**Kick-off: six-rotor camera drone**

A camera brand that sells online wants a hexacopter for amateur film makers. It goes out by parcel, and its buyers fly it without training. Expect 20,000 a year. It is a middle-priced product, so cost matters, but a shaky picture or a return costs more.

What it must do:

- Hover for 21 minutes on one battery, ready to fly at no more than 2.4 kg, with full thrust at least twice the weight.
- Measure no more than 850 mm across the turning propeller tips.
- Fit a case well of 410 x 360 x 340 mm with the propellers off and the camera on.
- Film all round. In level flight nothing of the aircraft may show up to 20 degrees above the horizon, from 6 seconds after the command to clear the view.
- Point the camera from 15 degrees up to straight down, and hold it level while the aircraft leans 15 degrees.
- Keep 25 mm under the level camera when parked.
- Hold its position outdoors and sense the ground when landing.

Users change battery and propellers in the field without tools. A propeller must not lock onto a motor that turns the wrong way. The camera comes off without tools, so that it can be sent back alone. It records to a microSD card and has a USB-C port.

The battery stays under 100 Wh, so that it may travel by air, and must pass UN 38.3. Flying is in dry weather only. The boxed aircraft must survive parcel drops.

We have our own assembly hall, moulding and machining, and regular suppliers for sheet metal, castings, extrusions, rubber, springs, composites, printed parts, circuit boards and motors.

The designer's answer:

## What the targets ask for

At 2.4 kg the aircraft weighs 23.5 N. Twice that over six rotors is 7.8 N each, so I size motors and arms for 9 N.

An 80 Wh pack (15.2 V x 5.25 Ah) stays below the air limit. Hovering for 0.35 h on nine tenths of it allows 205 W.

For landing I take twice the weight, shared by two legs: 23.5 N each.

## Six rotors that still fit the case

The rotors stand 260 mm from the centre and from each other. Propellers 248 mm across leave 12 mm between tips and sweep 768 mm.

| Choice | Taken | Alternative | Why it loses |
|---|---|---|---|
| Arms | fold down | fixed | 556 mm across the pods; the well is 410 |
| | | fold up | thrust would hang on the catch: 9 N x 174 / 11.6 mm = 135 N |
| Landing gear | swings out and up | fixed | skids 154 mm to each side stand in the picture |
| Leg drive | screw | geared crank | a landing puts 2.1 N m on it, which a motor or brake would have to hold |
| Battery | under the belly | inside | it is 53 mm high; frame plate to floor is 40 mm |

The battery hangs behind the centre and the camera in front. With estimates of 570 g at 56 mm and 375 g at 70 mm, the two shift the balance by only 3 mm.

## Arms that thrust holds open

Each arm turns on a 3 mm spring pin, 9 mm below the tube's axis. Thrust presses the root sleeve against the bracket's wall: 9 N x 174 mm / 14 mm = 112 N. The catch carries only the drooping arm, about 15 N.

The tube is carbon, 16 x 15 mm. At the sleeve's mouth it sees 9 N x 145 mm / 91 mm³ = 14 MPa. Its bore takes three motor wires and the lamp leads, with slack for the fold. The nose arm stops at 70 degrees, in a saddle on the chin.

## Propellers that cannot be swapped

A propeller is pushed down against a spring and twisted 45 degrees. The spring then lifts its seats against lugs on the motor's adapter, and thrust presses them home. One hand of rotation has three lugs, the other four, so the wrong hub won't go down.

## Legs out of the picture

An N20 gear motor turns an M4 screw. The nut moves 16 mm and swings the leg 70 degrees: 23 turns at 300 rpm take 4.6 s. Seen from the level camera, the raised skids and the battery's rear corners lie about 26 degrees above the horizon. With the camera tilted 15 degrees up, the lens rises and sees the corners at about 22 degrees. Hung 9 mm higher, it would see them from about 18, so the gimbal's neck is 25.5 mm long and the legs are as much taller.

On landing the nut's pins take 2.1 N m / 10.5 mm = 200 N. On two 3 mm fork cheeks and 4 mm pins that is 8 MPa. Two jammed nuts between walls of the case keep the screw's thrust off the gearbox. The thread's lead angle is 3.6 degrees, under the 6 or so at which greased brass slips on steel, so it holds without power.

## A steady camera that comes off

The gimbal has three direct-drive motors with hollow shafts. Gears would add backlash to the picture. A slip ring lets pan turn endlessly. Motors sit metal to metal on the aluminium arms and the camera frame, located by pilots; only the pan motor's upper face sits on the nylon base.

The camera hangs on four thin silicone dampers, at an estimated 20 Hz; the rotors turn at about 80 Hz in hover. Headed pins catch it after 2 mm. The mount slides on a rail, and pushing a tab frees it.

| Axis | Needed | Available |
|---|---|---|
| Rotor | 3.9 N hover at 2.4 kg | 9 N |
| Leg | about 0.06 N m to lift 35 g | 0.22 N m rated |
| Pan | 0.3 kg, 20 mm off, 15° lean: 0.015 N m | 0.07 N m |
| Roll | 0.25 kg, 5 mm off: 0.012 N m | 0.04 N m |
| Tilt | 0.15 kg, 5 mm off: 0.007 N m | 0.03 N m |

The masses and offsets are assumptions, and the rotor's thrust and the leg's rating are estimates to be tested.

## Pieces at 20,000 a year

This volume pays for moulds, and for dies for the two gimbal arms.

| Pieces | Material | Process and what it asks |
|---|---|---|
| Frame, brackets, sleeves, pods, catches, adapters, propellers, leg cases, trunnions, tees, rail, gimbal base, drop pins | PA6-GF30 | moulded with draft; the fold and leg pivots are drilled afterwards |
| Canopy, lower shell, bay, puck, mount, covers, skid plugs | PC-ABS | moulded, mostly 1.2 mm walls |
| Battery case, lid, latch tray | PC-ABS V0 | moulded, then welded |
| Lamp lenses, power button | PC | moulded |
| Pan arm, yoke | aluminium A380 | die-cast, with stock on the motor seats for milling |
| Camera frame | aluminium 6063-T6 | extruded, sawn, drilled |
| Stalk, lens ring | aluminium 6061-T6 | turned |
| Leg nuts, tilt shaft | brass C360 | turned |
| Propeller caps; side discs | aluminium 5052-H32 | headed; stamped |
| Gyro weight | brass C260 | stamped |
| Catch and lock springs | stainless steel 304 | coiled |
| Dampers; skid pads | silicone; foam | moulded |
| Circuit boards | FR4 | etched, reflowed |

Motors, cells, camera module, radios, laser sensor, slip ring, bearing, carbon tubes, pins and screws are bought.

## Power, leads and sensing

Six speed controllers sit round the main board's rim, each facing its arm. The flight controller caps the total at 72 A, below the pack's 80 A protection. The XT60 plug in the battery leads is rated for 60 A, so a larger plug must replace it before release, with larger pads on the main board and a larger window in the lower shell. Its gyroscope rides on a brass weight on foam.

The satellite receiver and compass sit in a puck on a stalk, away from the motor currents. Two ultrasonic transducers in the chin look forward for obstacles. A laser sensor looks down beside the battery, between the left leg and the arm behind it. Its beam spreads 1 degree along the body and 14 across, and passes the battery bay's foot with about 4 mm to spare. The leads on the main board are reached from above, with the canopy off.

The battery's latch bends 4.8 degrees over 15 mm. At 2.6 mm thick that strains it 1.3 x 0.084 / 15 = 0.7% on average, and somewhat more at the root.

## Assembly and service

1. Build arms, leg drives, gimbal and battery as units.
2. Screw leg drives and arms to the frame, then the boards.
3. Add lower shell, rail and bay from below, then the canopy.
4. Add skids, gimbal, battery and propellers.

With the camera slid off, four screws from below free the canopy. An arm comes off with two screws once its leads are unplugged.

## Check against the brief

| Target | Verdict |
|---|---|
| 2.4 kg | to be weighed: 1.95 kg planned; I expect up to 2.15 kg, or 2.25 kg with larger cells |
| 21 min hover | likely missed: the planned 13 A would do, but I estimate 15 A, so 5.25 Ah x 0.9 / 15 A = 19 min; to be tested. It needs 6.4 Ah cells and a larger case: with 0.1 kg more to lift, 6.4 Ah x 0.9 / 16.2 A = 21 min, with nothing to spare and hardly room for more under 100 Wh, so the current must first be measured at 2.25 kg |
| Thrust twice the weight | to be tested on a thrust stand: the 54 N sized for is 2.8 times 1.95 kg, 2.3 times 2.4 kg |
| 850 mm across tips | met: 768 mm |
| Case well | met: 366 x 328 x 316 mm |
| Clear view to 20° | not shown to the picture's edges: 26° with the camera level, 22° with it tilted 15° up, but about 21° where the corners stand 35° off its axis. The lens's field must be settled; a much wider one needs the camera lower. The larger battery may hang 2 mm lower; if it is deeper still, the camera must follow, and the well has 24 mm of height left |
| View clear in 6 s | to be timed: 4.6 s at 300 rpm; under load the motor must keep 23 turns / 6 s = 230 rpm, or get a faster gearbox |
| Camera angles in a 15° lean | met: needs 30° up and 105° down, has 40° and 110°; roll 40° each way |
| 25 mm under the camera | met: 30 mm, 28 mm with the dampers sunk |
| Position hold | to be tested |
| Ground sensing | to be tested: the laser sensor measures from 0.1 to 7 m, and on the parked aircraft its face is 237 - 27 = 210 mm above the ground, so it reads right down to the landing; its reach over sunlit ground is not yet known |
| Tool-free battery, propellers, camera | met: thumb latch, push (about 16 N) and twist, tab |
| No propeller on a wrong motor | met: lugs 120° apart don't enter slots 90° apart, nor the reverse |
| microSD, USB-C | met: windows in the ball's rear cover |
| Under 100 Wh | met: 80 Wh, or 97 Wh with larger cells |
| UN 38.3, parcel drops | to be tested |
| Dry weather | met; motors and vents are open, so no rain |
| Middle price | not costed; it must be before moulds are ordered |
| Steady picture | to be tested: at 20 Hz the dampers would pass 1 / (4² - 1) = 7% of the shake at 80 Hz; if more shows, they must be softer |
| Flown without training | not shown: beginners must try the flight software, which isn't in the model |

Hazards and costs that stay open until the brand has said whether it takes them:

- Cells run flat can catch fire on the charger, and a standby draw of 3 mA would take about a week to empty the last tenth of a pack left in. So the power button works a transistor switch ahead of the converters and the motor bridges' drivers. What still flows is held to 0.1 mA, on which that tenth lasts 0.53 Ah / 0.1 mA = 5300 hours, or seven months. For longer storage the pack must come out. Its protection module refuses to charge cells below 2 V.
- There is no stop button on the aircraft. The ground station stops the motors. The flight controller also stops them itself when the aircraft has tipped over or lost its link on the ground; tests must show that it never does so in the air.
- Some short notches, as in the battery case and side caps, shut steel on steel with little draft. Those moulds will need upkeep against flash.

## Two minutes short, and a plug too small

The model that follows still has the 5.25 Ah cells, their case and the XT60 plug, and these hold up its release.

design.py (build123d, millimetres) builds the pieces and their assembly, and ends with product, the parts list, where each made piece names the folder of its shop programs. Its other words: bodies: what moves as one, the first standing still; joins: how the copies of a body hold; joints: a tree, each at 0 in the pose drawn; stops: copies that meet at the end of a range; loops: pins that close a linkage; couples: gears, screws, belts and cables; springs: their two ends; cables: drawn only; order: each copy with the way it comes from, and how far; show: about six seconds of the product at work; limbs: a latch, tab or flap that bends as part of its piece; yearly: how many are made in a year; spec: the ratings, loads, sizes and flows of such a product; drives: what moves each axis; tools: tool points with their payload; balances: it walks, flies, swims or balances. Part 1 of 4:

FILE: design.py
"""Hexacopter camera drone. The nose points to -y; the skids stand on z = 0."""

import functools
import math

from build123d import *


WALL = 1.2  # shells and covers
DRAFT, SHUT_OFF = 0.7, 3  # faces along a mould's pull; the edges of windows, where steel shuts on steel
COVE, ROOT = WALL / 2, 0.5  # radii inside the shells' corners, and at the roots of ribs and bosses
ADD, CUT, KEEP = Mode.ADD, Mode.SUBTRACT, Mode.INTERSECT
UP, DOWN, FORE, AFT, RIGHT, LEFT = (0, 0, 1), (0, 0, -1), (0, -1, 0), (0, 1, 0), (1, 0, 0), (-1, 0, 0)
SMALL_PILOT, SMALL_CLEAR, SMALL_BOSS = 1.75, 2.5, 4.6  # ST2.2 thread-forming screws
LARGE_PILOT, LARGE_CLEAR, LARGE_BOSS = 2.3, 3.3, 6.2  # ST2.9 thread-forming screws
M2_CLEAR = 2.3
KEY_W, KEY_L = 3, 5  # the notch in a tube's end, which a rib in its socket enters
PIN_PLAY = 0.1  # a spring pin grips in a hole of its own size, and runs in one so much larger

# Body; heights count from the seam between canopy and lower shell
SEAM_Z = 237
PLAN = [(25, -112), (35, -105), (43, -92), (61, -62), (72, -30), (72, 30), (61, 62), (43, 95), (26, 103)]  # one side, at the seam
BAND_DRAFT = 5
DECK = [  # three points on each roof facet of the wings
    [(40, -30, 18.5), (71, -30, 10.5), (71, 30, 10.5)],
    [(40, -48, 18.5), (43, -92, 12), (61, -62, 10.5)],
    [(40, 30, 18), (61, 62, 9), (43, 95, 7)]]
DOME = [  # y, crown height, edge of the crown (x, z), outer edge of the band (x, z)
    (-116, 16, 23, 12.5, 29.5, 8.5), (-94, 27.5, 25, 23.5, 33, 18.5), (-72, 34, 25.5, 30, 35, 23.5), (-50, 37.5, 26, 34, 36, 25.5),
    (-28, 39, 26, 36, 36.5, 26.5), (-6, 39.5, 26, 37, 37, 26.5), (16, 39, 26, 37, 37, 26), (38, 37.5, 26, 35.5, 37, 24.5),
    (60, 35, 26, 33, 37, 22.5), (82, 31.5, 26.5, 29.5, 36.5, 19.5), (104, 27, 27, 25, 36, 16)]
DOME_LEAN = 0.42  # the flanks spread so much for each mm down
DOME_TAIL = [(0, 88, 30), (10, 88, 30), (0, 103, 12)]
HUMP_TOP = [(-20, 45), (30, 48), (95, 40)]  # an arc, (y, z)
HUMP_FRONT = [(0, -10, 38), (10, -10, 38), (0, -2, 47)]
HUMP_SIDE = [(22.5, 0, 36), (22.5, 70, 36), (17.5, 0, 47)]
HUMP_FACETS = [HUMP_FRONT, HUMP_SIDE, [(19, -10, 38), (22, -6.5, 38), (15, -2, 47)], [(0, 86, 30), (10, 86, 30), (0, 72, 44)]]
HUMP_VENTS = [43 + 5 * k for k in range(6)]
HUMP_VENT_X = (19.2, 22.4)
DECK_VENTS = [(-82 + 4.6 * k, 4 + 2.1 * k) for k in range(6)]  # y at the dome's foot, length
SHOULDER_W, SHOULDER_TOP, SHOULDER_END, ARCH, NOTCH_HALF = 33, 16.5, 9, 12.9, 13.7
WING_Z, BELLY_Z, CHIN_Z = -15, -48, -45
BELLY_SIDE = (47, 39.5)  # half widths at the wings and at the floor
BELLY_FACETS = [
    [(BELLY_SIDE[0], 0, WING_Z), (BELLY_SIDE[0], 10, WING_Z), (BELLY_SIDE[1], 0, BELLY_Z)],
    [(0, -106, WING_Z), (10, -106, WING_Z), (0, -88, BELLY_Z)],
    [(27, -106, WING_Z), (44, -85, WING_Z), (37, -80, BELLY_Z)],
    [(0, 94, WING_Z), (10, 94, WING_Z), (0, 91, BELLY_Z)],
    [(36, 94, WING_Z), (46, 76, WING_Z), (31, 91, BELLY_Z)]]
CHIN = [(21.5, -108), (36, -84)]
CHIN_SILL = -23.5
BELLY_VENTS, BELLY_VENT_Z = [-73 + 7 * k for k in range(8)], (-39, -26)
SONAR_X, SONAR_Z, SONAR_D, SONAR_L = 11.5, -35.5, 10, 9
SONAR_LEAD_X, SONAR_PINS = 6.5, (2.5, -2.5)
GROUND_AT, GROUND_LEAD = (58.8, 22.2), (54, 15)  # the laser sensor under the wing, between leg and arm, and the hole for its lead
SHELL_SCREWS = [(25, -93), (-25, -93), (52, 64), (-52, 64)]
SHELL_SPIGOT, SHELL_SEAT = -1.2, -3.7  # each of the canopy's bosses enters its tower
FRAME_TOP, FRAME_T, RIB_T, RIB_DEEP, RIB_LOW = -5, 2, 1.6, 11, 6.4
CROSS_RIBS, BRACKET_RIBS, RIB_BLEND, PILLAR_D = (24.5, 34), (6.5, 12.3), 0.7, 7.6
MAIN_BOARD_Z, MAIN_BOARD_T = 3, 1.6
MAIN_BOARD = [(24, -68), (51, -36), (51, 36), (24, 68)]  # one side
MAIN_SCREWS = [(24, -52), (-24, -52), (17, 62), (-17, 62)]
BRIDGES = [((0, -63.5), -90), ((47.5, -22), 0), ((47.5, 22), 0), ((0, 63.5), 90), ((-47.5, 22), 180), ((-47.5, -22), 180)]  # each rotor's middle pad and its way out
PHASE_PITCH, LAMP_PADS = 8, (-9.5, -15.5)  # between a rotor's pads; the lamp's socket from the middle one
PHASE_PADS = [(x - v * math.sin(math.radians(a)), y + v * math.cos(math.radians(a))) for (x, y), a in BRIDGES for v in (PHASE_PITCH, 0, -PHASE_PITCH)]
BATTERY_PADS, BATTERY_HOLE = [(25.4, 45), (32.6, 45)], 2.7  # minus and plus of a lying XT60 plug
PHASE_HOLE = 3  # for 2 mm bullet sockets
SOCKETS = {"gimbal": (-27, -43), "sonar": (28, -44), "ground": (36, -46), "receiver": (17.5, -43), "left": (6.6, -7), "right": (-6.6, -7)}  # all on top of the main board
LEG_LEADS_AT, FRONT_GAP = (0, -7), (36, -70)  # where leads come up: through frame and board, and between frame and shell
PLUG_WAY = 8  # a hole that a six-way JST SH plug passes
HEADER_X, HEADER_H, HEADER_WAYS, HEADER_PITCH = 12.7, 11, 14, 2.54
FLIGHT_BOARD, FLIGHT_SOCKET_Y, NAV_SOCKET_Y = (46, 44), 18, 12.5
FLIGHT_SCREWS, FLIGHT_Z = [(19.5, 2), (-19.5, -9)], MAIN_BOARD_Z + MAIN_BOARD_T + HEADER_H
GYRO_Y, GYRO_PAD, GYRO_SIDE, GYRO_WEIGHT_T = -12, (12, 8), 16, 3  # 7 g on soft foam swing at 40 Hz; the rotors turn at 75 to 130 Hz
GYRO_SOCKETS = [(14.5, -14), (0, 5)]  # on the flight controller and on the gyroscope's board
BUTTON_AT = (-46, 2)
ROD_AERIAL_AT, ROD_AERIAL_TIP = (70, 17, 6.5), (44, 27, 27)
T_AERIAL_AT = (-73, -51, SHOULDER_TOP + 1)
STALK_Y, STALK_Z, STALK_H = 42, 48.5, 13
PUCK_D, PUCK_H = 47, 8.5  # each half
PUCK_SCREWS, PUCK_SEAT = [(14, 0), (-14, 0)], -4.5
RECEIVER_AT, RECEIVER_H, RECEIVER_SCREWS = (0, -44, 20), 7, [(9, -9), (-9, 13)]  # it hangs under the dome

# Arms; x counts outward from the hinge, z from the tube's axis
ARM_Z = 239
ROTOR_R = 260
ARM_ANGLES = [-90 + 60 * k for k in range(6)]
HINGE_R = [103, 86, 86, 103, 86, 86]  # nose and tail lie further out, on the long body
FOLDS = [70, 90, 90, 90, 90, 90]  # the nose arm meets the chin before it hangs plumb
PIVOT_Z, HINGE_PIN, SMALL_PIN = -9, 3, 2
TUBE_D, TUBE_FROM, TUBE_TO = 16, 9, 18  # the tube begins so far past the hinge and ends so far before the rotor
SLEEVE_R, SLEEVE_END, SLEEVE_HALF, SLEEVE_BACK = 11.5, 29, 10, -4
SLEEVE_TAPER = [(10.55, 15.2), (9.7, SLEEVE_END - 2.2)]  # radius, x
CATCH_PIN, STRIKER, CATCH_W, CATCH_LIFT = (0, 6.5), (-9, 2.6), 8, 12.5
CROSS_WALL, CATCH_WAY = (-15, -13.6), 4.4  # behind the striker; half the way between its two blocks
SPRING_X, SPRING_Z, SPRING_D, SPRING_WIRE, SPRING_FITTED, SPRING_FREE = 5.7, 3, 4.5, 0.6, 5.6, 7.1  # 8 N
ROLLER = (6, 3.2, 10)  # on the hinge pin, under the cables
CHEEK = 13.3
BUNDLE, BUNDLE_Z, TIE_X, TIE_FLOOR = 5.1, -0.4, -16.7, -5.8  # the cables at their tie
FOOT_Z = FRAME_TOP + SEAM_Z - ARM_Z
BRACKET_SCREWS, BRACKET_PEG = [(-18, 6.5), (-18, -6.5)], -26
POD_D, POD_H, POD_FLOOR, POD_SOCKET, POD_CAP_H = 36.5, 13, 3, 36, 12
MOTOR_D, MOTOR_H = 30, 23
MOTOR_HOLES = [(8, 0), (-8, 0), (0, 9.5), (0, -9.5)]  # M3 on the 16 x 19 cross of such motors
LAMP_SCREWS, LAMP_Z, LAMP_D, LAMP_LEAD_X, LAMP_LEAD_Y = [(6.4, 6.4), (-6.4, -6.4)], -8, 24, -8, 1.4
LENS_W, LENS_FOOT = 6, 8.5
HUB_D, HUB_H, HUB_GAP = 17, 12, 1.5
SPRUE_Y, SPRUE_PIT_D, SPRUE_PIT_DEEP = -6.7, 2.5, 0.75  # the sprue is drilled off below the hub's underside
DRIVE_D, DRIVE_FLATS, DRIVE_H = 5, 4.4, 6.5  # the motor's shaft
POST_D, POST_H, POST_TOP, LUG_D, LUG_ANGLE, TWIST = 8, 7.5, 8.7, 12, 26, 45  # a propeller is pushed down and twisted
GATE_FLAT = 0.5  # off the tip of one lug, so that the gate's scar clears the hub
LUGS = {1: 3, -1: 4}  # by the hand of rotation, so that no propeller goes on a wrong motor
LEDGE, LAND, STOP = 3.5, 4.7, 7.5  # heights in the hub: a lug's seat, the land that it is twisted over, the wall that it drives
LOCK_SPRING_D, LOCK_SPRING_WIRE, LOCK_SPRING_FITTED, LOCK_SPRING_FREE = 7.6, 0.8, 8.5, 11.5  # 11 N
CAP_D, CAP_H, CAP_SPIGOT = 18, 9, (12.2, 3)
PROP_PITCH = 145
BLADE = [(6.5, 9, 3.6), (14, 13, 3), (24, 21, 2.4), (36, 25.5, 2.1), (50, 26, 1.9), (66, 24, 1.7), (82, 21, 1.5), (98, 17.5, 1.4), (112, 14, 1.3), (123.8, 11, 1.2)]  # radius, chord, thickness
BLADE_Z, BLADE_EDGE = 6.5, 0.7
BLADE_ANGLES = [-2, 55, -58, 2, 58, -65]

# Legs; x counts outward from the pivot
SKID_X, SKID_Z, SKID_L, SKID_D = 154, 10, 248, 10
LEG_Y, LEG_Z, LEG_SPLAY, LEG_RAISE = -5, 210, 24, 70
LEG_X = SKID_X - (LEG_Z - SKID_Z) * math.tan(math.radians(LEG_SPLAY))
LEG_L = (LEG_Z - SKID_Z) / math.cos(math.radians(LEG_SPLAY))
STRUT_D, STRUT_FROM, STRUT_TO = 14, 13.5, 7
PAD_D, PAD_L = 20, 45
TEE_SCREW_Z, TEE_BOSS = 19, -13
SCREW_Z, SCREW_L, FORK_LEAN, LEAD = 10, 34, 18, 0.7  # the M4 lead screw over the pivot
NUT_OUT, NUT_IN = (SCREW_Z * math.tan(math.radians(a)) for a in (FORK_LEAN, FORK_LEAN - LEG_RAISE))
NUT_D, NUT_W, NUT_PIN, NUT_L = 7, 7.6, 4, 19
FORK = [(-5, 0), (7, 0), (7, 10), (4.4, 17.5), (-4.2, 17.5), (-5, 12)]  # the wide prong takes the landing
CASE_IN, CASE_OUT, CASE_TOP, CASE_END, GEARBOX_X = 7.3, 9.8, 20, -51.6, -26
THRUST_X, THRUST_H, THRUST_PLAY = -23.6, 2.2, 0.15  # two ISO 4035 nuts, jammed on the lead screw between two walls
CASE_SCREWS, CASE_FEET, CASE_FOOT_Y, CASE_FOOT_H = [(-15, -2), (-32, 1)], (-42, -24), 13.5, 8.5
LEG_PIN, WHIP_X = 4, -9

# Battery and bay; heights count from the belly's floor
BELLY = SEAM_Z + BELLY_Z
BAY_HALF, BAY_FRONT, BAY_BACK, BAY_END, BAY_H = 39.5, -4, 36, 90, 62
BAY_SCREWS = [(9, 3), (-9, 3), (18, 83), (-18, 83)]
BRIDGE_Y = 77
BATTERY_Y, BATTERY_Z, BATTERY_L, BATTERY_HALF, BATTERY_H = 10, -9, 92, 35, 50.7
CELL, CELL_Y = (64, 80, 10), 9.5  # the stack has room to swell under the latch tray
PLUG_X, PLUG_Z, PLUG_Y, PLUG_PITCH = 23.5, -15.5, 4, 6  # the aircraft has the blades, the live pack the sunk contacts
PLUG_SCREWS = [(PLUG_X + way * 7.2, PLUG_Y) for way in (1, -1)]
XT60_WAY_W, XT60_WAY_L = 9, 17  # a window that the XT60 socket on the battery leads passes, 8.1 x 15.5
LATCH_ROOT, LATCH_FREE, LATCH_W, LATCH_T, LATCH_BEND = 38, 15, 16, 2.6, 4.8  # it bends over the free length
TRAY_HALF, TRAY_DEEP = 10.9, (1.7, 5.3)  # it shuts the cells' room under the latch
CELL_PAD, CELL_PAD_X, KEEPER_X = (12, 60, 9.8), 22, 30

# Gimbal
PAN_Y, BALL_Y, BALL_Z, BALL_R, BALL_FLAT = -62, -78, 67, 36.5, 27
RAIL_SCREWS = [(10, -13), (-10, -13), (10, 15), (-10, 15)]
RAIL_L, MOUNT_Z = 44, -9.7
RAIL_PEGS, TOOTH_Z, BARB_OVERLAP, TAB_Y = [(10, 1), (-10, 1)], -7.2, 1.5, 40
DAMPER_AT, DAMPER_D, DAMPER_NECK = 28, 15, 10.7
DAMPER_WALL, DAMPER_LIP, DROP_PLAY = 1, 2, 2  # the camera may sink so far before the pins catch it
BASE_Z, NECK_H, COVER_H = 154.5, 25.5, 21.5  # the long neck hangs the camera so low that it sees under the battery
DAMPER_H = BELLY + MOUNT_Z - BASE_Z
DAMPERS = [(x * DAMPER_AT, y * DAMPER_AT) for x in (1, -1) for y in (1, -1)]
COVER_SCREWS, GIMBAL_BOARD_SCREWS, GIMBAL_BOARD, GIMBAL_BOARD_Z = [(25, 0), (-25, 0)], [(0, 24), (0, -24)], (31, 56), 4
GIMBAL_LEAD_Y, PAN_LEAD_Y = -14, 13
PAN_MOTOR = (35, 16, 8.4, 9, 9, 11, 11, 1)  # diameter, height, bore; radii of the M2 holes in stator and rotor; their pilots and the pilots' length
ROLL_MOTOR = (28, 14, 6.5, 7, 7, 9, 9, 3)
TILT_MOTOR = (26, 12, 3.5, 6.5, 9.5, 8, 11, 1.2)
PAN_Z = BASE_Z - NECK_H - PAN_MOTOR[1]
HOUSING_D, HOUSING_Z = 40, (-7.5, 14.5)
HOUSING_SCREWS, HOUSING_SEAT, PAN_SEAT_T = [(7.8, -4.5), (-7.8, -4.5)], -5.2, 3.2
YOKE_IN, YOKE_BACK, YOKE_T, YOKE_H = 32, 44, 3, 18
ROLL_SEAT, ROLL_DROP = BALL_Y - PAN_Y + YOKE_BACK + YOKE_T + ROLL_MOTOR[1], BALL_Z - PAN_Z
ARM_HALF, SEAT_STOCK = 11, 0.5
ARM_BACK, ARM_FOOT, ARM_KNEE = ROLL_SEAT + 12, ROLL_DROP - 14, ROLL_DROP + 17
ARM_BOX = [(19, -3), (19, 13, 2), (27, 13, 3), (ARM_BACK, -17, 6), (ARM_BACK, ARM_FOOT, 3), (ROLL_SEAT, ARM_FOOT, 2), (ROLL_SEAT, ARM_KNEE, 3)]
ARM_COVER_SCREWS = [(23, 9), (ROLL_SEAT + 6, ARM_FOOT + 2.8)]
ARM_BOARD, ARM_BOARD_AT, ARM_BOARD_SCREWS = (10.5, 34), (-1, 38.5, -10.6), [(0, 14.2), (0, -14.2)]  # along the arm's slope
ARM_SOCKETS = {"ring 1": -9, "ring 2": -4.5, "camera": 0, "tilt": 4.5, "roll": 9}
SIDE_CAP = (27.5, 39)
SIDE_CAP_SCREW_R, SIDE_CAP_SEAT = 6, 38.2
SEAM_X, MIC_X = 18, 23.3
LENS_Z, LENS_FACE = 5, -42
BALL_SCREWS = [(x * 16, z * 25) for x in (1, -1) for z in (1, -1)]
CAMERA_BACK, CAMERA_RIB, CAMERA_RIB_X, CAMERA_FRAME_H = 15.5, 21, 12, 24
FRAME_SCREWS = [(CAMERA_RIB_X, 0), (-CAMERA_RIB_X, 0)]
CAMERA_SCREWS = [(6, LENS_Z), (-6, LENS_Z)]
CAMERA_BOARD = [(9, -25.5), (17, -15), (17, 15), (9, 25.5)]  # one side
CARD_WINDOW, USB_WINDOW = (7.5, 24.6, 30.2), (6.5, -30.6, -23.3)  # half width, from and to z: for a microSD card and a USB-C plug
PORT_LIP = 0.3  # radius of the windows' outer edges, which run out at a slant through the ball
CAMERA_SOCKET_X, CAMERA_SOCKET_Z, RIBBON_Z = (-8, 8), -16, 20  # on the board's front, below and above the frame
BEARING_X, BEARING, BEARING_SEAT = -25, (7, 11, 3), 11.02  # G7 for a bonded MR117 ball bearing
GROMMET = 6  # the cable hole in the yoke's arm


# ---------------------------------------------------------------- sketches and features

def outline(points, r=0):
    """A polygon; a third number on a point, or r on all, rounds the corner."""
    flat = [p[:2] for p in points]
    if sum(a[0] * b[1] - b[0] * a[1] for a, b in zip(flat, flat[1:] + flat[:1])) < 0:
        flat.reverse()
    with BuildSketch() as s:
        Polygon(*flat, align=None)
        for p in points:
            if radius := (p[2] if len(p) > 2 else r):
                fillet(s.vertices().sort_by_distance((p[0], p[1], 0))[0], radius)
    return s.sketch


def rect(x0, x1, y0, y1, r=0):
    return outline([(x0, y0), (x1, y0), (x1, y1), (x0, y1)], r)


def disc(d, x=0, y=0):
    with BuildSketch() as s:
        with Locations((x, y)):
            Circle(d / 2)
    return s.sketch


def sector(d, first, last):
    with BuildSketch() as s:
        Circle(d / 2)
        add(outline([(0, 0), *(ring(d, angle, 1)[0] for angle in (first, last))]), mode=KEEP)
    return s.sketch


def flatted(d, flat, y=0):
    """A round with one flat, toward +y."""
    with BuildSketch() as s:
        add(disc(d, 0, y))
        add(rect(-d, d, y - d, y + flat), mode=KEEP)
    return s.sketch


def both_sides(half):
    return [*half, *((-p[0], *p[1:]) for p in reversed(half))]


def inset(points, by):
    """A counter-clockwise polygon with every side moved inward."""
    out = []
    for a, b, c in zip(points[-1:] + points[:-1], points, points[1:] + points[:1]):
        n, m = (Vector(p[1] - q[1], q[0] - p[0]).normalized() for p, q in ((a, b), (b, c)))
        shift = (n + m) * (by / (1 + n.dot(m)))
        out.append((b[0] + shift.X, b[1] + shift.Y))
    return out


def ring(r, first=0, count=3):
    return [(r * math.cos(a := math.radians(first + k * 360 / count)), r * math.sin(a)) for k in range(count)]


def prism(sketch, z0, z1, slope=DRAFT, at=Plane.XY, mode=ADD):
    """Extrudes a sketch from z0 to z1, drafted so that it narrows on the way."""
    way = at.z_dir * math.copysign(1, z1 - z0)
    solid = Solid.extrude(at.offset(z0) * sketch.faces()[0], way * abs(z1 - z0))
    if slope:
        sides = [f for f in solid.faces() if abs(f.normal_at().dot(way)) < 0.5]
        solid = solid.draft(sides, Plane(at.offset(z0).origin, z_dir=way), slope)
    add(solid, mode=mode)


def both_ways(sketch, half, slope=DRAFT, at=Plane.XY, mode=ADD):
    """Extrudes to both sides of a parting plane, with draft."""
    for way in (1, -1):
        prism(sketch, 0, way * half, slope, at, mode)


def turned(profile, at=Plane.XY, mode=ADD):
    """Revolves a profile of (radius, height) points about the plane's normal."""
    face = Plane(at.origin, at.x_dir, -at.y_dir) * outline(profile).faces()[0]
    add(Solid.revolve(face, 360, Axis(at.origin, at.z_dir)), mode=mode)


def posts(places, d, z0, z1, slope=DRAFT, at=Plane.XY, mode=ADD):
    """Round bosses, or with CUT cored holes: d across at z0, narrowing toward z1."""
    way, h = at.z_dir * math.copysign(1, z1 - z0), abs(z1 - z0)
    feet = [Plane(at.from_local_coords((x, y, z0)), at.x_dir, way) for x, y in places]
    add([Solid.make_cone(d / 2, d / 2 - h * math.tan(math.radians(slope)), h, p) if slope else Solid.make_cylinder(d / 2, h, p) for p in feet], mode=mode)


def holes(places, d, z0, z1, at=Plane.XY):
    posts(places, d, z0, z1, 0, at, CUT)


def pilots(places, d, z0, z1, at=Plane.XY):
    """Cored holes for thread-forming screws, d across at the mouth."""
    posts(places, d, z0, z1, 0.5, at, CUT)


def block(x0, x1, y0, y1, z0, z1, mode=ADD):
    add(Solid.make_box(x1 - x0, y1 - y0, z1 - z0, Plane((x0, y0, z0))), mode=mode)


def facet_plane(points, inside, side=1):
    """The plane through three points, facing away from a point inside."""
    a, b, c = (Vector(side * x, y, z) for x, y, z in points)
    normal = (b - a).cross(c - a).normalized()
    return Plane(a, z_dir=normal if normal.dot(a - Vector(inside)) > 0 else -normal)


def facets(planes, inside, wall=0.0):
    """Trims the part by each facet and its mirror image."""
    for points in planes:
        for side in (1, -1) if points[0][0] else (1,):
            split(bisect_by=facet_plane(points, inside, side).offset(-wall), keep=Keep.BOTTOM)


def level(edges, z):
    """The edges that lie flat at this height."""
    return edges.filter_by(lambda edge: all(abs((edge @ t).Z - z) < 1e-4 for t in (0, 0.5, 1)))


def creases(solid, hollow=True, least=35):
    """A solid's inside corners, or its outside ones, where the faces turn by more than so many degrees."""
    sides = {}
    for face in solid.faces():
        for edge in face.edges():
            sides.setdefault(edge, []).append((face, edge))
    found = ShapeList()
    for (first, edge), (second, _) in (pair for pair in sides.values() if len(pair) == 2):
        a, b = (face.normal_at(edge @ 0.5) for face in (first, second))
        if a.get_angle(b) > least and (a.cross(b).dot(edge % 0.5) < 0) == hollow:
            found.append(edge)
    return found


def coved(room, mouth=UP, r=COVE):
    """A room with its corners rounded, all but the rim of its mouth."""
    rim = room.faces().sort_by(Axis((0, 0, 0), mouth))[-1].edges()
    return room.solid().fillet(r, [edge for edge in creases(room, False) if edge not in rim])


def aim(point, way=(0, 0, 1), across=None):
    return Plane(point, x_dir=across, z_dir=way).location


ORIGIN = [(0, 0)]
SIDE = Plane.YZ  # sketches in (y, z), extruded along +x
FRONT = Plane.XZ  # sketches in (x, z), extruded along -y


def arm_plane(k, z=0.0):
    """The plane at arm k's hinge, with x along the arm."""
    out = Vector(1, 0, 0).rotate(Axis.Z, ARM_ANGLES[k])
    return Plane(out * HINGE_R[k] + Vector(0, 0, z), out, UP)


def across_arm(k):
    p = arm_plane(k)
    return Plane(p.origin, p.y_dir, p.x_dir)


# ---------------------------------------------------------------- body

def dome_section(y, crown, x1, z1, x2, z2, wall):
    """Across the dome: a low arch, a ridge, the sloping band and the flank."""
    foot = (x2 + DOME_LEAN * (z2 + 6), -6)
    if wall:
        half = [(foot[0] - 1.1 * wall, -6), (x2 - 0.9 * wall, z2 - 0.75 * wall), (x1 - 0.4 - 0.4 * wall, z1 - 0.2 - 1.1 * wall)]
    else:
        half = [foot, (x2, z2), (x1 + 1.6, z1 - 0.9), (x1 + 0.3, z1 + 0.5), (x1 - 1.2, z1 + 0.9), (x1 - 1.8, z1 + 0.3)]
    right, left = ([Vector(s * x, y, z) for x, z in half] for s in (1, -1))
    lines = [Edge.make_line(a, b) for run in (right, left[::-1]) for a, b in zip(run, run[1:])]
    arch = Edge.make_three_point_arc(right[-1], (0, y, crown - 1.08 * wall), left[-1])
    return Wire([*lines[:len(half) - 1], arch, *lines[len(half) - 1:], Edge.make_line(left[0], right[0])])


@functools.cache
def hump_body(wall=0.0):
    with BuildPart() as hump:
        with BuildSketch(SIDE):
            with BuildLine():
                top = ThreePointArc(*((y, z - wall) for y, z in HUMP_TOP))
                Polyline(top @ 1, (HUMP_TOP[2][0], 26 - wall), (HUMP_TOP[0][0], 26 - wall), top @ 0)
            make_face()
        extrude(amount=30, both=True)
        facets(HUMP_FACETS, (0, 35, 35), wall)
    return hump.part


def shoulder(k, wall, height, corner):
    """The fairing over or under arm k's hinge."""
    half, way = SHOULDER_W / 2 - wall, math.copysign(1, height)
    lean, high, low = 0.025 * abs(height), height - way * wall, -way * bool(wall)
    section = outline([(-half, low), (half, low), (half - lean, high, corner - wall), (lean - half, high, corner - wall)])
    with BuildPart() as fairing:
        prism(section, -40 if k % 3 else -14, SHOULDER_END + 1, 0, across_arm(k))
        end = arm_plane(k)
        split(bisect_by=Plane(end.origin + end.x_dir * (SHOULDER_END - wall), z_dir=end.x_dir + Vector(0, 0, 0.02 * way)), keep=Keep.BOTTOM)
    return fairing.part


@functools.cache
def canopy_body(wall=0.0):
    """The canopy's skin, or with a wall the room inside it."""
    with BuildPart() as dome:
        add(Solid.make_loft([dome_section(*row, wall) for row in DOME]))
        facets([DOME_TAIL], (0, 0, 0), wall)
    with BuildPart() as skin:
        block(-80, 80, -120, 110, -4, 30)
        facets(DECK, (0, 0, 0), wall)
        add(dome.part)
        prism(outline(inset(both_sides(PLAN), wall - 0.09 * bool(wall))), -bool(wall), 45, BAND_DRAFT, mode=KEEP)
        add(hump_body(wall))
        add([shoulder(k, wall, SHOULDER_TOP, 8) for k in range(1, 6)])
    return skin.part


def arch(k):
    with BuildPart() as way:
        axis = ARM_Z - SEAM_Z
        foot = ARCH + (axis + ARCH + 2) * math.tan(math.radians(SHUT_OFF))
        prism(outline([(-foot, -2), (foot, -2), (ARCH, axis + ARCH, 11.5), (-ARCH, axis + ARCH, 11.5)]), 4, 14, 0, across_arm(k))
    return way.part


def hump_vents():
    with BuildPart() as vents:
        for side in (1, -1):
            for y in HUMP_VENTS:
                x0, x1 = sorted(side * x for x in HUMP_VENT_X)
                prism(rect(x0, x1, y, y + 2.6), 31, 50, -DRAFT)
    return vents.part


def receiver_screws():
    return [(RECEIVER_AT[0] + x, RECEIVER_AT[1] + y) for x, y in RECEIVER_SCREWS]


def make_canopy():
    with BuildPart() as window:  # the sunk panel in the hump's face
        add(hump_body())
        add(hump_body().moved(Pos(0, 0, -0.4)), mode=CUT)
        prism(outline([(-17, -8.2), (17, -8.2), (14, -3), (-14, -3)]), 37, 50, -3, mode=KEEP)
    with BuildPart() as bosses:
        posts(SHELL_SCREWS, SMALL_BOSS, 0, 30, -0.5)
        posts([(0, STALK_Y)], 22.4, 40, 50, -1)  # a cup round the stalk's nut, ribbed to the hump's sides
        for y in (STALK_Y - 4.8, STALK_Y + 4.8):
            prism(rect(-22, 22, y - 0.4, y + 0.4), 40, 50, -0.5)
        posts([(0, STALK_Y)], 20, 40, STALK_Z - STALK["panel"], 1, mode=CUT)
        posts(receiver_screws(), SMALL_BOSS, RECEIVER_AT[2] + RECEIVER_H, 42, -0.5)
        x, y, z = ROD_AERIAL_AT
        prism(rect(x - 3.5, x + 4, y - 4.5, y + 4.5), z - 4.5, 20, -1)
        add(canopy_body(WALL / 2), mode=KEEP)
    with BuildPart() as canopy:
        add(canopy_body())
        add(window.part, mode=CUT)
        add(coved(canopy_body(WALL), DOWN), mode=CUT)
        add(bosses.part)
        add([arch(k) for k in range(6)], mode=CUT)
        posts(SHELL_SCREWS, SMALL_BOSS, 0, SHELL_SPIGOT, 3)
        pilots(SHELL_SCREWS, SMALL_PILOT, SHELL_SPIGOT, 7.5)
        posts([(0, STALK_Y)], 17, STALK_Z, STALK_Z - 2.2, -3)
        prism(flatted(STALK["thread"] + 0.1, STALK["flat"] + 0.03, STALK_Y), STALK_Z, 40, -0.5, mode=CUT)  # it sets the compass straight ahead
        posts([(0, STALK_Y)], STALK["thread"] + 0.2, STALK_Z - 0.7, STALK_Z, -10, mode=CUT)
        pilots(receiver_screws(), SMALL_PILOT, RECEIVER_AT[2] + RECEIVER_H, RECEIVER_AT[2] + RECEIVER_H + 6.8)
        add(hump_vents(), mode=CUT)
        for side in (1, -1):
            for y, length in DECK_VENTS:
                drop = length * math.tan(math.radians(30))
                x = 42.5 - 0.07 * (DECK_VENTS[-1][0] - y)
                prism(outline([(side * x, y), (side * (x + length), y - drop * 0.4), (side * (x + length), y + 2.6 - drop * 0.4), (side * x, y + 2.6)]), 8, 20, -2, mode=CUT)
        posts([BUTTON_AT], 9.2, 18.6, 15.6, -3)  # the button lies sunk in this rim
        holes([BUTTON_AT], 6.8, 10, 22)
        holes([ROD_AERIAL_AT[1:]], 5.1, 60, 80, SIDE)
        posts([T_AERIAL_AT[:2]], 7.5, T_AERIAL_AT[2], SHOULDER_TOP - WALL + 0.1, -2)
        holes([T_AERIAL_AT[:2]], 4.1, 10, 20)
        posts([(-T_AERIAL_AT[0], T_AERIAL_AT[1])], 4.6, SHOULDER_TOP - 0.5, SHOULDER_TOP + 1.6, 8)  # a blind boss opposite the aerial's
    return canopy.part


@functools.cache
def lower_body(wall=0.0):
    """The lower shell's skin, or with a wall the room inside it."""
    with BuildPart() as belly:
        block(-50, 50, -110, 100, BELLY_Z + wall, WING_Z + 2.5)
        facets(BELLY_FACETS, (0, 0, -30), wall)
    with BuildPart() as band:
        prism(outline(inset(both_sides(PLAN), wall - 0.09 * bool(wall))), bool(wall), WING_Z + wall, BAND_DRAFT)
    with BuildPart() as chin:
        prism(outline(inset(both_sides(CHIN), wall - 0.3)), WING_Z + 2.5, CHIN_Z + wall, 1)
    parts = [band.part, belly.part, chin.part, *(shoulder(k, wall, WING_Z + 0.1 * bool(wall), 2.5) for k in range(1, 6))]
    with BuildPart() as skin:
        add([coved(part) for part in parts] if wall == WALL else parts)
        for z in () if wall else (WING_Z, CHIN_Z):
            fillet(level(creases(skin.part), z), COVE)
    return skin.part


@functools.cache
def arm_notches():
    """Ways for the folding arms, open toward the seam."""
    with BuildPart() as ways:
        for k in range(6):
            floor = WING_Z - 1 if k else CHIN_SILL
            half = NOTCH_HALF + (floor - WING_Z) * math.tan(math.radians(SHUT_OFF))
            prism(rect(-8, 14, -half, half), floor, 2, -SHUT_OFF, arm_plane(k))
        folded = arm_plane(0, ARM_Z - SEAM_Z + PIVOT_Z).location * Rot(0, FOLDS[0], 0) * Pos(0, 0, -PIVOT_Z) * SIDE.location
        (r0, x0), (r1, x1) = SLEEVE_TAPER
        turned([(0, x0), (r0 + 0.05, x0), (r1 + 0.05, x1), (0, x1)], Plane(folded))  # a saddle in the sill, where the folded nose arm lies
    return ways.part


def leg_notches():
    """Ways for the leg drives, open toward the seam."""
    with BuildPart() as ways:
        for x0, x1 in ((39, 80), (-80, -39)):
            prism(outline([(LEG_Y - 12, -35, 4), (LEG_Y + 12, -35, 4), (LEG_Y + 12.4, 2), (LEG_Y - 12.4, 2)]), x0, x1, 0, SIDE)
    return ways.part


def belly_vents(side):
    with BuildPart() as vents:
        for y in BELLY_VENTS:
            prism(rect(y, y + 3.4, *BELLY_VENT_Z), side * 38, side * 48, 0, SIDE)
    return vents.part


def make_lower_shell():
    with BuildPart() as towers:
        posts(SHELL_SCREWS, 8.6, 0, BELLY_Z, -0.5)
        for x, y in SHELL_SCREWS[2:]:  # a rib ties each rear tower to the band
            prism(rect(*sorted((x, 1.2 * x)), y - 0.4, y + 0.4), -1.5, WING_Z, -0.5)
        for x in (SONAR_X, -SONAR_X):  # seats of the transducers
            prism(rect(x - 6.7, x + 6.7, -109, -104.8), SONAR_Z + 6.7, CHIN_Z, -0.5)
        add(lower_body(WALL / 2), mode=KEEP)
    with BuildPart() as shell:
        add(lower_body())
        add(lower_body(WALL), mode=CUT)
        add(towers.part)
        for x in (KEEPER_X, -KEEPER_X):  # ribs that keep the battery down on its lips
            with BuildPart(mode=Mode.PRIVATE) as keeper:
                prism(rect(x - 0.6, x + 0.6, 14, 75), BELLY_Z, BELLY_Z + BATTERY_Z + 2.3, 1)
                prism(outline([(10, BELLY_Z), (10, BELLY_Z - 8), (59.5, BELLY_Z - 8), (75, BELLY_Z)]), -40, 40, 0, SIDE, KEEP)
            add(keeper.part)
        fillet(level(creases(shell.part), BELLY_Z), ROOT)
        add([arm_notches(), leg_notches()], mode=CUT)
        posts(SHELL_SCREWS, SMALL_BOSS + 0.2, 0, SHELL_SPIGOT, 3, mode=CUT)
        posts(SHELL_SCREWS, 5.6, SHELL_SEAT, BELLY_Z, -0.5, mode=CUT)
        holes(SHELL_SCREWS, SMALL_CLEAR, SHELL_SEAT, 0)
        add([belly_vents(1), belly_vents(-1)], mode=CUT)
        for x in (SONAR_X, -SONAR_X):  # bezels
            turned([(0, 107.2), (6.5, 107.2), (6.4, 108.7, 0.4), (0, 108.7)], Plane((x, 0, SONAR_Z), RIGHT, FORE))
        holes([(SONAR_X, SONAR_Z), (-SONAR_X, SONAR_Z)], SONAR_D + 0.1, 103, 112, FRONT)
        floor = (BELLY_Z - 1, BELLY_Z + WALL + 0.5)
        holes(BAY_SCREWS + [(x, y + PAN_Y) for x, y in RAIL_SCREWS], LARGE_CLEAR, *floor)
        holes([(x, y + PAN_Y) for x, y in RAIL_PEGS], 3, *floor)
        holes(PLUG_SCREWS, SMALL_CLEAR, *floor)
        half = XT60_WAY_W / 2
        prism(rect(PLUG_X - half, PLUG_X + half, PLUG_Y - half, PLUG_Y - half + XT60_WAY_L, 1), *floor, -DRAFT, mode=CUT)  # battery leads
        holes([(0, PAN_Y - 10)], PLUG_WAY, *floor)  # gimbal lead
        holes([GROUND_LEAD], PLUG_WAY, WING_Z - 1, WING_Z + WALL + 0.5)  # the laser sensor's lead
    return shell.part


def on_arms(places):
    return [tuple(arm_plane(k).from_local_coords((x, y, 0)))[:2] for k in range(6) for x, y in places]


def retract_feet():
    return [(side * (LEG_X + x), LEG_Y + way * CASE_FOOT_Y) for side in (1, -1) for x in CASE_FEET for way in (1, -1)]


def pillars():
    return BAY_SCREWS + [(x, y + PAN_Y) for x, y in RAIL_SCREWS]


def rib_along_x(y, x0, x1):
    return rect(x0, x1, y - RIB_T / 2, y + RIB_T / 2)


def rib_along_y(x, y0, y1):
    return rect(x - RIB_T / 2, x + RIB_T / 2, y0, y1)


def rib_plan(deep):
    """Ribs, pillars and bosses under the frame, blended into each other; or only those that go the whole depth."""
    slant = math.radians(ARM_ANGLES[2])
    back = lambda across, y: (y - across * math.cos(slant)) / math.sin(slant) - HINGE_R[2]  # where a side arm's rib meets a cross rib
    inner, outer = CROSS_RIBS
    knee = arm_plane(2).from_local_coords((back(-BRACKET_RIBS[1], inner), -BRACKET_RIBS[1], 0)).X
    with BuildSketch() as plan:
        for way in (1, -1):
            add(rib_along_y(way * BRACKET_RIBS[0], -93.5, 91))  # from the nose arm to the tail arm
            for y, wing in ((inner, knee), (outer, 62)):  # from side arm to side arm
                add(rib_along_x(way * y, *((-BELLY_SIDE[0] - 2, BELLY_SIDE[0] + 2) if deep else (-wing, wing))))
        add([disc(PILLAR_D + 0.4, *at) for at in pillars()])
        if not deep:
            add([disc(LARGE_BOSS, *at) for at in on_arms(BRACKET_SCREWS)] + [disc(RIB_T, x, y) for x in (knee, -knee) for y in (inner, -inner)])
            for k in (1, 2, 4, 5):  # from each side bracket to the cross ribs
                for across, y in ((way * across, y) for way, y in ((-1, inner), (1, outer)) for across in BRACKET_RIBS):
                    add(arm_plane(k) * rib_along_x(across if k % 3 == 2 else -across, back(across, y), -9.5))
        add([Face(gap) for face in plan.faces() for gap in face.inner_wires() if gap.length < 10])
        corners = set(plan.edges().filter_by(GeomType.LINE).vertices())
        fillet([corner for corner in plan.vertices() if corner in corners], RIB_BLEND)
    return plan.faces()


def make_frame():
    under, floor = FRAME_TOP - FRAME_T, BELLY_Z + WALL
    pad = lambda k, way: tuple(arm_plane(k).from_local_coords((-8.6, way * CHEEK, 0)))[:2]
    half = [pad(0, 1), (20, -76), (38, -56), pad(1, -1), pad(1, 1), (69, -22), (69, 22), pad(2, -1), pad(2, 1), (38, 56), (25, 84), pad(3, -1)]
    with BuildPart() as deep:  # shallower over the wings
        for plan in rib_plan(True):
            prism(plan, under, under - RIB_DEEP, 0.5)
        prism(outline(both_sides([(47, under), (47, under - RIB_LOW), (42, under - RIB_DEEP)])), -100, 100, 0, FRONT, KEEP)
    with BuildPart() as frame:
        prism(outline(both_sides(half)), under, FRAME_TOP, 1)
        for plan in rib_plan(False):
            prism(plan, under, under - RIB_LOW, 0.5)
        add(deep.part)
        posts(pillars(), PILLAR_D, under, floor, 0.55)
        for way in (1, -1):
            for x, reach in ((35, 34), (67.5, 22)):  # over each leg drive
                prism(rib_along_y(way * x, -reach, reach), FRAME_TOP, FRAME_TOP + 6, 0.5)
        posts([(BUTTON_AT[0] - 1, BUTTON_AT[1])], 3, FRAME_TOP, MAIN_BOARD_Z)  # takes the finger's force on the button
        posts(MAIN_SCREWS, SMALL_BOSS + 0.4, FRAME_TOP, MAIN_BOARD_Z)
        posts(FLIGHT_SCREWS, 6.2, FRAME_TOP, MAIN_BOARD_Z)  # they bear the main board, and go on through it to the flight controller
        corners = creases(frame.part)
        fillet(level(corners, under) + level(corners, FRAME_TOP), ROOT)
        posts(FLIGHT_SCREWS, SMALL_BOSS + 0.1, MAIN_BOARD_Z, FLIGHT_Z, 0.5)
        posts(FLIGHT_SCREWS, 3, under, MAIN_BOARD_Z - 1, 1, mode=CUT)
        pilots(FLIGHT_SCREWS, SMALL_PILOT, FLIGHT_Z, FLIGHT_Z - 7)
        posts(pillars(), 4.6, FRAME_TOP, floor + 9, 0.55, mode=CUT)
        pilots(pillars(), LARGE_PILOT, floor, floor + 9)
        pilots(on_arms(BRACKET_SCREWS), LARGE_PILOT, FRAME_TOP, under - 5.3)
        holes(on_arms([(BRACKET_PEG, 0)]), 3.2, FRAME_TOP, under)
        pilots(MAIN_SCREWS, SMALL_PILOT, MAIN_BOARD_Z, MAIN_BOARD_Z - 7)
        holes(retract_feet(), LARGE_CLEAR, FRAME_TOP, under)
        holes([LEG_LEADS_AT], 10, FRAME_TOP, under)
        for x in (1, -1):  # windows for cables and air
            for y in (-44, 41):
                prism(rect(*sorted((x * 14, x * 33)), y - 4.5, y + 4.5, 3), under, FRAME_TOP, -1, mode=CUT)
    return frame.part


def board(sketch, t, places=(), d=2.4):
    with BuildPart() as plate:
        prism(sketch, 0, t, 0)
        if places:
            holes(places, d, 0, t)
    return plate.part


def make_main_board():
    with BuildPart() as main:
        add(board(outline(both_sides(MAIN_BOARD)), MAIN_BOARD_T, MAIN_SCREWS))
        holes(FLIGHT_SCREWS, 5, 0, MAIN_BOARD_T)
        holes([LEG_LEADS_AT], 6, 0, MAIN_BOARD_T)
        holes(BATTERY_PADS, BATTERY_HOLE, 0, MAIN_BOARD_T)
        holes(PHASE_PADS, PHASE_HOLE, 0, MAIN_BOARD_T)
    return main.part


def make_phase_socket():
    with BuildPart() as socket:
        turned([(0, -6), (PHASE_HOLE / 2 - 0.05, -6), (PHASE_HOLE / 2 - 0.05, 0), (1.9, 0), (1.9, 0.6), (1.3, 0.6), (1, 0.3), (1, -5.4), (0, -5.4)])
    return socket.part


def make_flight_board():
    w, l = FLIGHT_BOARD
    return board(rect(-w / 2, w / 2, -l / 2, l / 2), 1.2, FLIGHT_SCREWS)


def make_gyro_pad():
    side, t = GYRO_PAD
    with BuildPart() as pad:
        block(-side / 2, side / 2, -side / 2, side / 2, 0, t)
    return pad.part


def make_gyro_weight():
    return board(rect(-GYRO_SIDE / 2, GYRO_SIDE / 2, -GYRO_SIDE / 2, GYRO_SIDE / 2, 2), GYRO_WEIGHT_T)


def make_gyro_board():
    return board(rect(-GYRO_SIDE / 2, GYRO_SIDE / 2, -GYRO_SIDE / 2, GYRO_SIDE / 2), 1)


HEADER_L = HEADER_WAYS * HEADER_PITCH
HEADER_PINS = [(0, HEADER_PITCH * (k + 0.5) - HEADER_L / 2) for k in range(1, HEADER_WAYS)]  # the way at the nose is blank, as a key


def make_header_socket():
    with BuildPart() as socket:
        block(-1.25, 1.25, -HEADER_L / 2, HEADER_L / 2, 0, 8.5)
        holes(HEADER_PINS, 0.7, 2, 8.5)
    return socket.part


def make_header():
    with BuildPart() as header:
        block(-1.25, 1.25, -HEADER_L / 2, HEADER_L / 2, 8.5, HEADER_H)
        posts(HEADER_PINS, 0.7, 8.5, 2.5, 0)
    return header.part


def make_switch_body():
    leg = [(2.7, 1), (2.7, 1.3), (3.7, 1.3), (3.7, 0.3), (4.5, 0.3), (4.5, 0), (3.4, 0), (3.4, 1)]
    with BuildPart() as body:
        block(-3, 3, -3, 3, 0, 3.1)
        block(-2.85, 2.85, -2.85, 2.85, 3.1, 3.5)
        posts(ring(3.22, 45, 4), 0.84, 3.5, 3.7, 0)
        holes(ORIGIN, 3.7, 2.2, 3.5)
        for side in (1, -1):
            for y in (2.25, -2.25):
                prism(outline([(side * x, z) for x, z in leg]), y - 0.35, y + 0.35, 0, FRONT)
    return body.part


def make_switch_stem():
    with BuildPart() as stem:
        turned([(0, 2.7), (1.75, 2.7), (1.75, 9.35), (1.6, 9.5), (0, 9.5)])
    return stem.part


def make_power_button():
    with BuildPart() as button:
        turned([(1.82, 0), (3.9, 0), (3.85, 1), (3, 1), (2.9, 7, 0.8), (0, 7), (0, 3), (1.79, 3)])
    return button.part


def make_sonar_board():
    return board(rect(-18.5, 18.5, -7, 7), 1.2, [(x, y) for x in (SONAR_X, -SONAR_X) for y in SONAR_PINS], 0.9)


def make_transducer():
    with BuildPart() as can:
        turned([(0, 0), (SONAR_D / 2, 0), (SONAR_D / 2, SONAR_L, 0.4), (4, SONAR_L), (3.8, SONAR_L - 1.2), (1.8, SONAR_L - 1.2), (0, SONAR_L - 0.3)])
        posts([(0, y) for y in SONAR_PINS], 0.7, 0, -2.5, 0)
    return can.part


def make_ground_sensor():
    """Laser distance sensor; its back lies on z = 0, and its two lenses look along z."""
    with BuildPart() as unit:
        prism(rect(-10.5, 10.5, -13.25, 13.25, 1.5), 0, 12, 0)
        holes([(0, 6.5), (0, -6.5)], 8, 11, 12)
    return unit.part


def make_receiver():
    with BuildPart() as unit:
        prism(rect(-13, 13, -18, 18, 2), 0, RECEIVER_H, 0)
        holes(RECEIVER_SCREWS, SMALL_CLEAR, 0, RECEIVER_H)
    return unit.part


def rod(a, b, d, mode=ADD):
    """A rod with round ends, from a to b."""
    a, b = Vector(a), Vector(b)
    length, r = (b - a).length, d / 2
    turned([(0, -r), (r, -r, 0.9 * r), (r, length + r, 0.9 * r), (0, length + r)], Plane(a, z_dir=b - a), mode)


def make_rod_aerial():
    knuckle = Vector(6.5, 0, 0)
    with BuildPart() as aerial:
        posts(ORIGIN, 5, -3, 4, 0, SIDE)
        turned([(0, 2), (4, 2, 0.6), (4, 10, 2), (0, 10)], SIDE)
        tip = Vector(ROD_AERIAL_TIP)
        way = (tip - knuckle).normalized()
        rod(knuckle + way * 1.5, knuckle + way * 12, 5.6)
        rod(knuckle + way * 13, tip, 7)
    return aerial.part


def make_t_aerial():
    top = Vector(-16, -1, 10)
    with BuildPart() as aerial:
        posts(ORIGIN, 4, -3, 1, 0)
        turned([(0, 0), (3.6, 0), (3.6, 5, 2), (0, 5)])
        rod((-1.2, 0, 3), top, 5)
        rod(top + Vector(0, -42, 0), top + Vector(0, 36, 0), 6.2)
    return aerial.part


STALK = dict(d=11, collar=17, collar_h=3.5)
STALK |= dict(thread=12, stud=7.5, run_out=2, flat=5, flat_end=0.5, panel=3.5, spigot=10, spigot_h=4, notch=1.7, bore=7.6)  # the lead's plug passes the bore


def make_stalk():
    s = STALK
    top = STALK_H + s["spigot_h"]
    with BuildPart() as stalk:
        turned([(s["bore"] / 2, -s["stud"]), (s["thread"] / 2 - 0.7, -s["stud"]), (s["thread"] / 2, 0.7 - s["stud"]), (s["thread"] / 2, 0),
                (s["collar"] / 2, 0), (s["collar"] / 2, s["collar_h"] - 1), (s["collar"] / 2 - 1, s["collar_h"]), (s["d"] / 2, s["collar_h"]), (s["d"] / 2, STALK_H),
                (s["spigot"] / 2, STALK_H), (s["spigot"] / 2, top - 0.3), (s["spigot"] / 2 - 0.3, top), (s["bore"] / 2, top)])
        block(-6, 6, s["flat"], 7, -s["stud"], -s["flat_end"], CUT)  # flat and notch key the puck to the canopy
        block(-KEY_W / 2, KEY_W / 2, 0, 6, STALK_H + s["notch"], top, CUT)
        holes([(0, STALK_H + s["notch"])], KEY_W, 0, -6, FRONT)
    return stalk.part


@functools.cache
def puck_body(way, wall=0.0):
    """Half of the puck, above (1) or below (-1) its seam."""
    r, h, flat = PUCK_D / 2 - wall, way * (PUCK_H - wall), 14 if way > 0 else 9
    with BuildPart() as half:
        with BuildSketch(FRONT):
            with BuildLine():
                rim = Spline((r, 0), (r - 2.6, 0.6 * h), (flat, h), tangents=[(-0.04, way), (-1, 0.12 * way)])
                Polyline(rim @ 1, (0, h), (0, 0), rim @ 0)
            make_face()
        revolve(axis=Axis.Z)
    return half.part


def make_puck_base():
    with BuildPart() as bosses:
        posts(PUCK_SCREWS, 7.2, -2, -PUCK_H, -1)
        posts(ORIGIN, STALK["spigot"] + 2.6, STALK["spigot_h"] - PUCK_H, -PUCK_H, -1)
        add(puck_body(-1, WALL / 2), mode=KEEP)
    with BuildPart() as base:
        add(puck_body(-1))
        add(puck_body(-1, WALL), mode=CUT)
        add(bosses.part)
        holes(ORIGIN, STALK["spigot"] + 0.1, -PUCK_H, 0)
        prism(rect(0.03 - KEY_W / 2, KEY_W / 2 - 0.03, STALK["bore"] / 2 + 0.1, 5.6), STALK["spigot_h"] - PUCK_H, STALK["notch"] + 0.2 - PUCK_H, 1)  # key
        posts(PUCK_SCREWS, 4.7, PUCK_SEAT, -PUCK_H, -1, mode=CUT)
        holes(PUCK_SCREWS, SMALL_CLEAR, PUCK_SEAT, 0)
    return base.part


def make_puck_cap():
    with BuildPart() as bosses:
        posts(PUCK_SCREWS, SMALL_BOSS, -1, PUCK_H, -1)
        add(puck_body(1, WALL / 2), mode=KEEP)
        posts(PUCK_SCREWS, SMALL_BOSS, -1, 1, -1)
    with BuildPart() as cap:
        add(puck_body(1))
        add(puck_body(1, WALL), mode=CUT)
        add(bosses.part)
        turned([(11.6, PUCK_H), (12, PUCK_H - 0.25), (12.6, PUCK_H - 0.25), (13, PUCK_H)], mode=CUT)
        pilots(PUCK_SCREWS, SMALL_PILOT, -1, 6)
    return cap.part


NAV_BOARD_D, NAV_BOARD_Z = 40, -2

def make_navigation_board():
    return board(disc(NAV_BOARD_D), 1, PUCK_SCREWS)


# ---------------------------------------------------------------- arms and rotors

def bracket_gap():
    """The room between a bracket's cheeks, open at the top and toward the arm."""
    with BuildPart() as gap:
        prism(rect(SLEEVE_BACK - 0.02, 9, -10.15, 10.15), -14.3, 8, -0.5)
        prism(rect(-2.55, 9, -10.1, 10.1), -19, -14.3, -0.5)
    return gap.part


def tie_groove():
    """The cable tie passes under a bridge in the foot, between two slots."""
    with BuildPart() as groove:
        prism(rect(TIE_X - 1.45, TIE_X + 1.45, -3.7, 3.7), TIE_FLOOR, FOOT_Z, -1)
    return groove.part


def bracket_moulding():
    side = [(-30.5, FOOT_Z), (-30.5, FOOT_Z + 3), (-14, 6.5, 3), (-5, 6.5, 3), (4.8, FOOT_Z), (4.6, -11.5, 3), (-2.55, -17), (-7.8, -17), (-8, FOOT_Z)]
    with BuildPart() as bracket:
        prism(rect(-30, 6, -CHEEK, CHEEK), FOOT_Z, 7, 0.5)
        prism(rect(-30, 6, -CHEEK, CHEEK), FOOT_Z, -17, 0.5)
        prism(outline(side), -15, 15, 0, FRONT, KEEP)
        add(bracket_gap(), mode=CUT)
        back, front = CROSS_WALL
        prism(rect(-32, back, -10.2, 10.2), FOOT_Z + 3, 8, -0.5, mode=CUT)
        for way in (1, -1):  # two blocks carry the striker close beside the catch
            prism(rect(back - 1, -7, *sorted((way * 6.9, way * 10.15))), FOOT_Z + 3.2, 8, -0.5, mode=CUT)
        prism(rect(front, 0, -CATCH_WAY, CATCH_WAY), FOOT_Z + 2, 8, -0.5, mode=CUT)
        prism(rect(back - 1, front + 1, 0.1 - CATCH_WAY, CATCH_WAY - 0.1), 1.5, 8, -0.5, mode=CUT)
        prism(rect(back - 1, front + 1, -2.7, 2.7), FOOT_Z + 3.2, 8, -0.5, mode=CUT)  # way for the cables
        add(tie_groove(), mode=CUT)
        for way in (1, -1):
            prism(rect(TIE_X - 1.4, TIE_X + 1.4, *sorted((way * BUNDLE / 2, way * 3.65))), TIE_FLOOR, FOOT_Z + 3, -0.5, mode=CUT)
        posts([(BRACKET_PEG, 0)], 3, FOOT_Z, FOOT_Z - 2, 3)
        holes(BRACKET_SCREWS, LARGE_CLEAR, FOOT_Z, FOOT_Z + 3)
    return bracket.part


def make_bracket():
    with BuildPart() as bracket:
        add(bracket_moulding())
        holes([(0, PIVOT_Z)], HINGE_PIN, -15, 15, FRONT)
        holes([STRIKER], SMALL_PIN, -15, 15, FRONT)
    return bracket.part


def tube_key(r, start, way, at=SIDE):
    """The rib at a socket's floor that enters the tube's notch; it reaches in to r."""
    prism(rect(0.03 - KEY_W / 2, KEY_W / 2 - 0.03, -9, -r), start, start + way * (KEY_L - KEY_W / 2 - 0.1), 1, at, CUT)


def tube_notches(*ends):
    """In line, on the tube's -y side."""
    for z in ends:
        prism(rect(-KEY_W / 2, KEY_W / 2, z - KEY_L, z + KEY_L, KEY_W / 2 - 0.1), 0, 9, 0, FRONT, CUT)


def sleeve_bore():
    """The tube's socket and the cable way behind it."""
    with BuildPart() as bore:
        posts(ORIGIN, 13.6, TUBE_FROM, SLEEVE_BACK - 1, 0.5, SIDE)
        block(-10, 10, -8, 8, 1.5, 8, CUT)
        turned([(0, TUBE_FROM), (8.05, TUBE_FROM), (8.22, SLEEVE_END - 0.4), (8.6, SLEEVE_END), (0, SLEEVE_END)], SIDE)
        tube_key(6.9, TUBE_FROM, 1)
    return bore.part


def sleeve_moulding():
    with BuildPart() as lug:
        prism(outline([(SLEEVE_BACK, 0), (SLEEVE_BACK, PIVOT_Z - 4, 3.99), (4, PIVOT_Z - 4, 3.99), (4.4, 0)]), -11, 11, 0, FRONT)
    with BuildPart() as sleeve:
        turned([(0, SLEEVE_BACK), (SLEEVE_R, SLEEVE_BACK), (SLEEVE_R, TUBE_FROM), (11.05, 15), *SLEEVE_TAPER,
                (10.15, SLEEVE_END - 2), (10, SLEEVE_END, 0.8), (0, SLEEVE_END)], SIDE)
        block(-5, 0, -12, 12, -13, PIVOT_Z + 2, CUT)
        add(lug.part)
        for way in (1, -1):  # flats that run between the cheeks
            prism(outline([(way * SLEEVE_HALF, 0), (way * (SLEEVE_HALF - 0.13), 14), (way * 13, 14), (way * 13, -14), (way * (SLEEVE_HALF - 0.13), -14)]), -5, 7, 0, SIDE, CUT)
        add(sleeve_bore(), mode=CUT)
        prism(rect(-6, TUBE_FROM + 1, -CATCH_W / 2 - 0.2, CATCH_W / 2 + 0.2), SPRING_Z, 13, -0.5, mode=CUT)
        prism(rect(TUBE_FROM, 19.3, -CATCH_W / 2 - 0.2, CATCH_W / 2 + 0.2), SPRING_Z, 13, -0.5, mode=CUT)
        prism(rect(-6, 4.6, -5.5, 5.5), -2, -14, -0.5, mode=CUT)  # the cables' loop lies between two ears
        posts([(SPRING_X, 0)], 2.8, SPRING_Z, SPRING_Z + 1.2, 5)
    return sleeve.part


def make_sleeve():
    with BuildPart() as sleeve:
        add(sleeve_moulding())
        holes([(0, PIVOT_Z)], HINGE_PIN + PIN_PLAY, -12, 12, FRONT)
        holes([CATCH_PIN], SMALL_PIN, -12, 12, FRONT)
    return sleeve.part


def make_catch():
    seat = SPRING_Z + SPRING_FITTED
    hook = [(-11.6, 7.5, 2), (-13, 5), (-13, 2.7, 0.4), (-9.6, 1.36), (-10.35, 3.1), (-9.9, 3.85)]  # its face is square to the pull
    side = [(17.5, 11.95), (17.4, 13.4, 0.6), (8, 12), (0, 9.6), *hook, (-4.6, 4), (-4, SPRING_Z), (-2.6, SPRING_Z), (-2, 3.9), (2, 3.9, 1.5), (3, seat), (7.8, seat), (8.1, 10.1)]
    with BuildPart() as catch:
        both_ways(outline(side), CATCH_W / 2, 0.5, FRONT)
        posts([(SPRING_X, 0)], 2.8, seat + 0.2, seat - 1.2, 5)
        holes([CATCH_PIN], SMALL_PIN + 2 * PIN_PLAY, -5, 5, FRONT)
    return catch.part


def tube(d, bore, length):
    with BuildPart() as piece:
        posts(ORIGIN, d, 0, length, 0)
        holes(ORIGIN, bore, 0, length)
    return piece.part


def make_catch_spring():
    return tube(SPRING_D, SPRING_D - 2 * SPRING_WIRE, SPRING_FITTED)


def notched_tube(k):
    length = ROTOR_R - HINGE_R[k] - TUBE_FROM - TUBE_TO
    with BuildPart() as arm:
        add(tube(TUBE_D, TUBE_D - 1, length))
        tube_notches(0, length)
    return arm.part


def make_side_tube():
    return notched_tube(1)


def make_end_tube():
    return notched_tube(0)


def pod_bore():
    with BuildPart() as bore:
        turned([(0, -POD_SOCKET), (8.6, -POD_SOCKET), (8.21, 0.4 - POD_SOCKET), (8.05, -TUBE_TO), (7, -TUBE_TO), (6.9, -14), (0, -14)], SIDE)
        tube_key(7.1, -TUBE_TO, -1)
        posts([(0, -3.5)], 5, -14, -12, 1, SIDE)  # the lamp's lead
    return bore.part
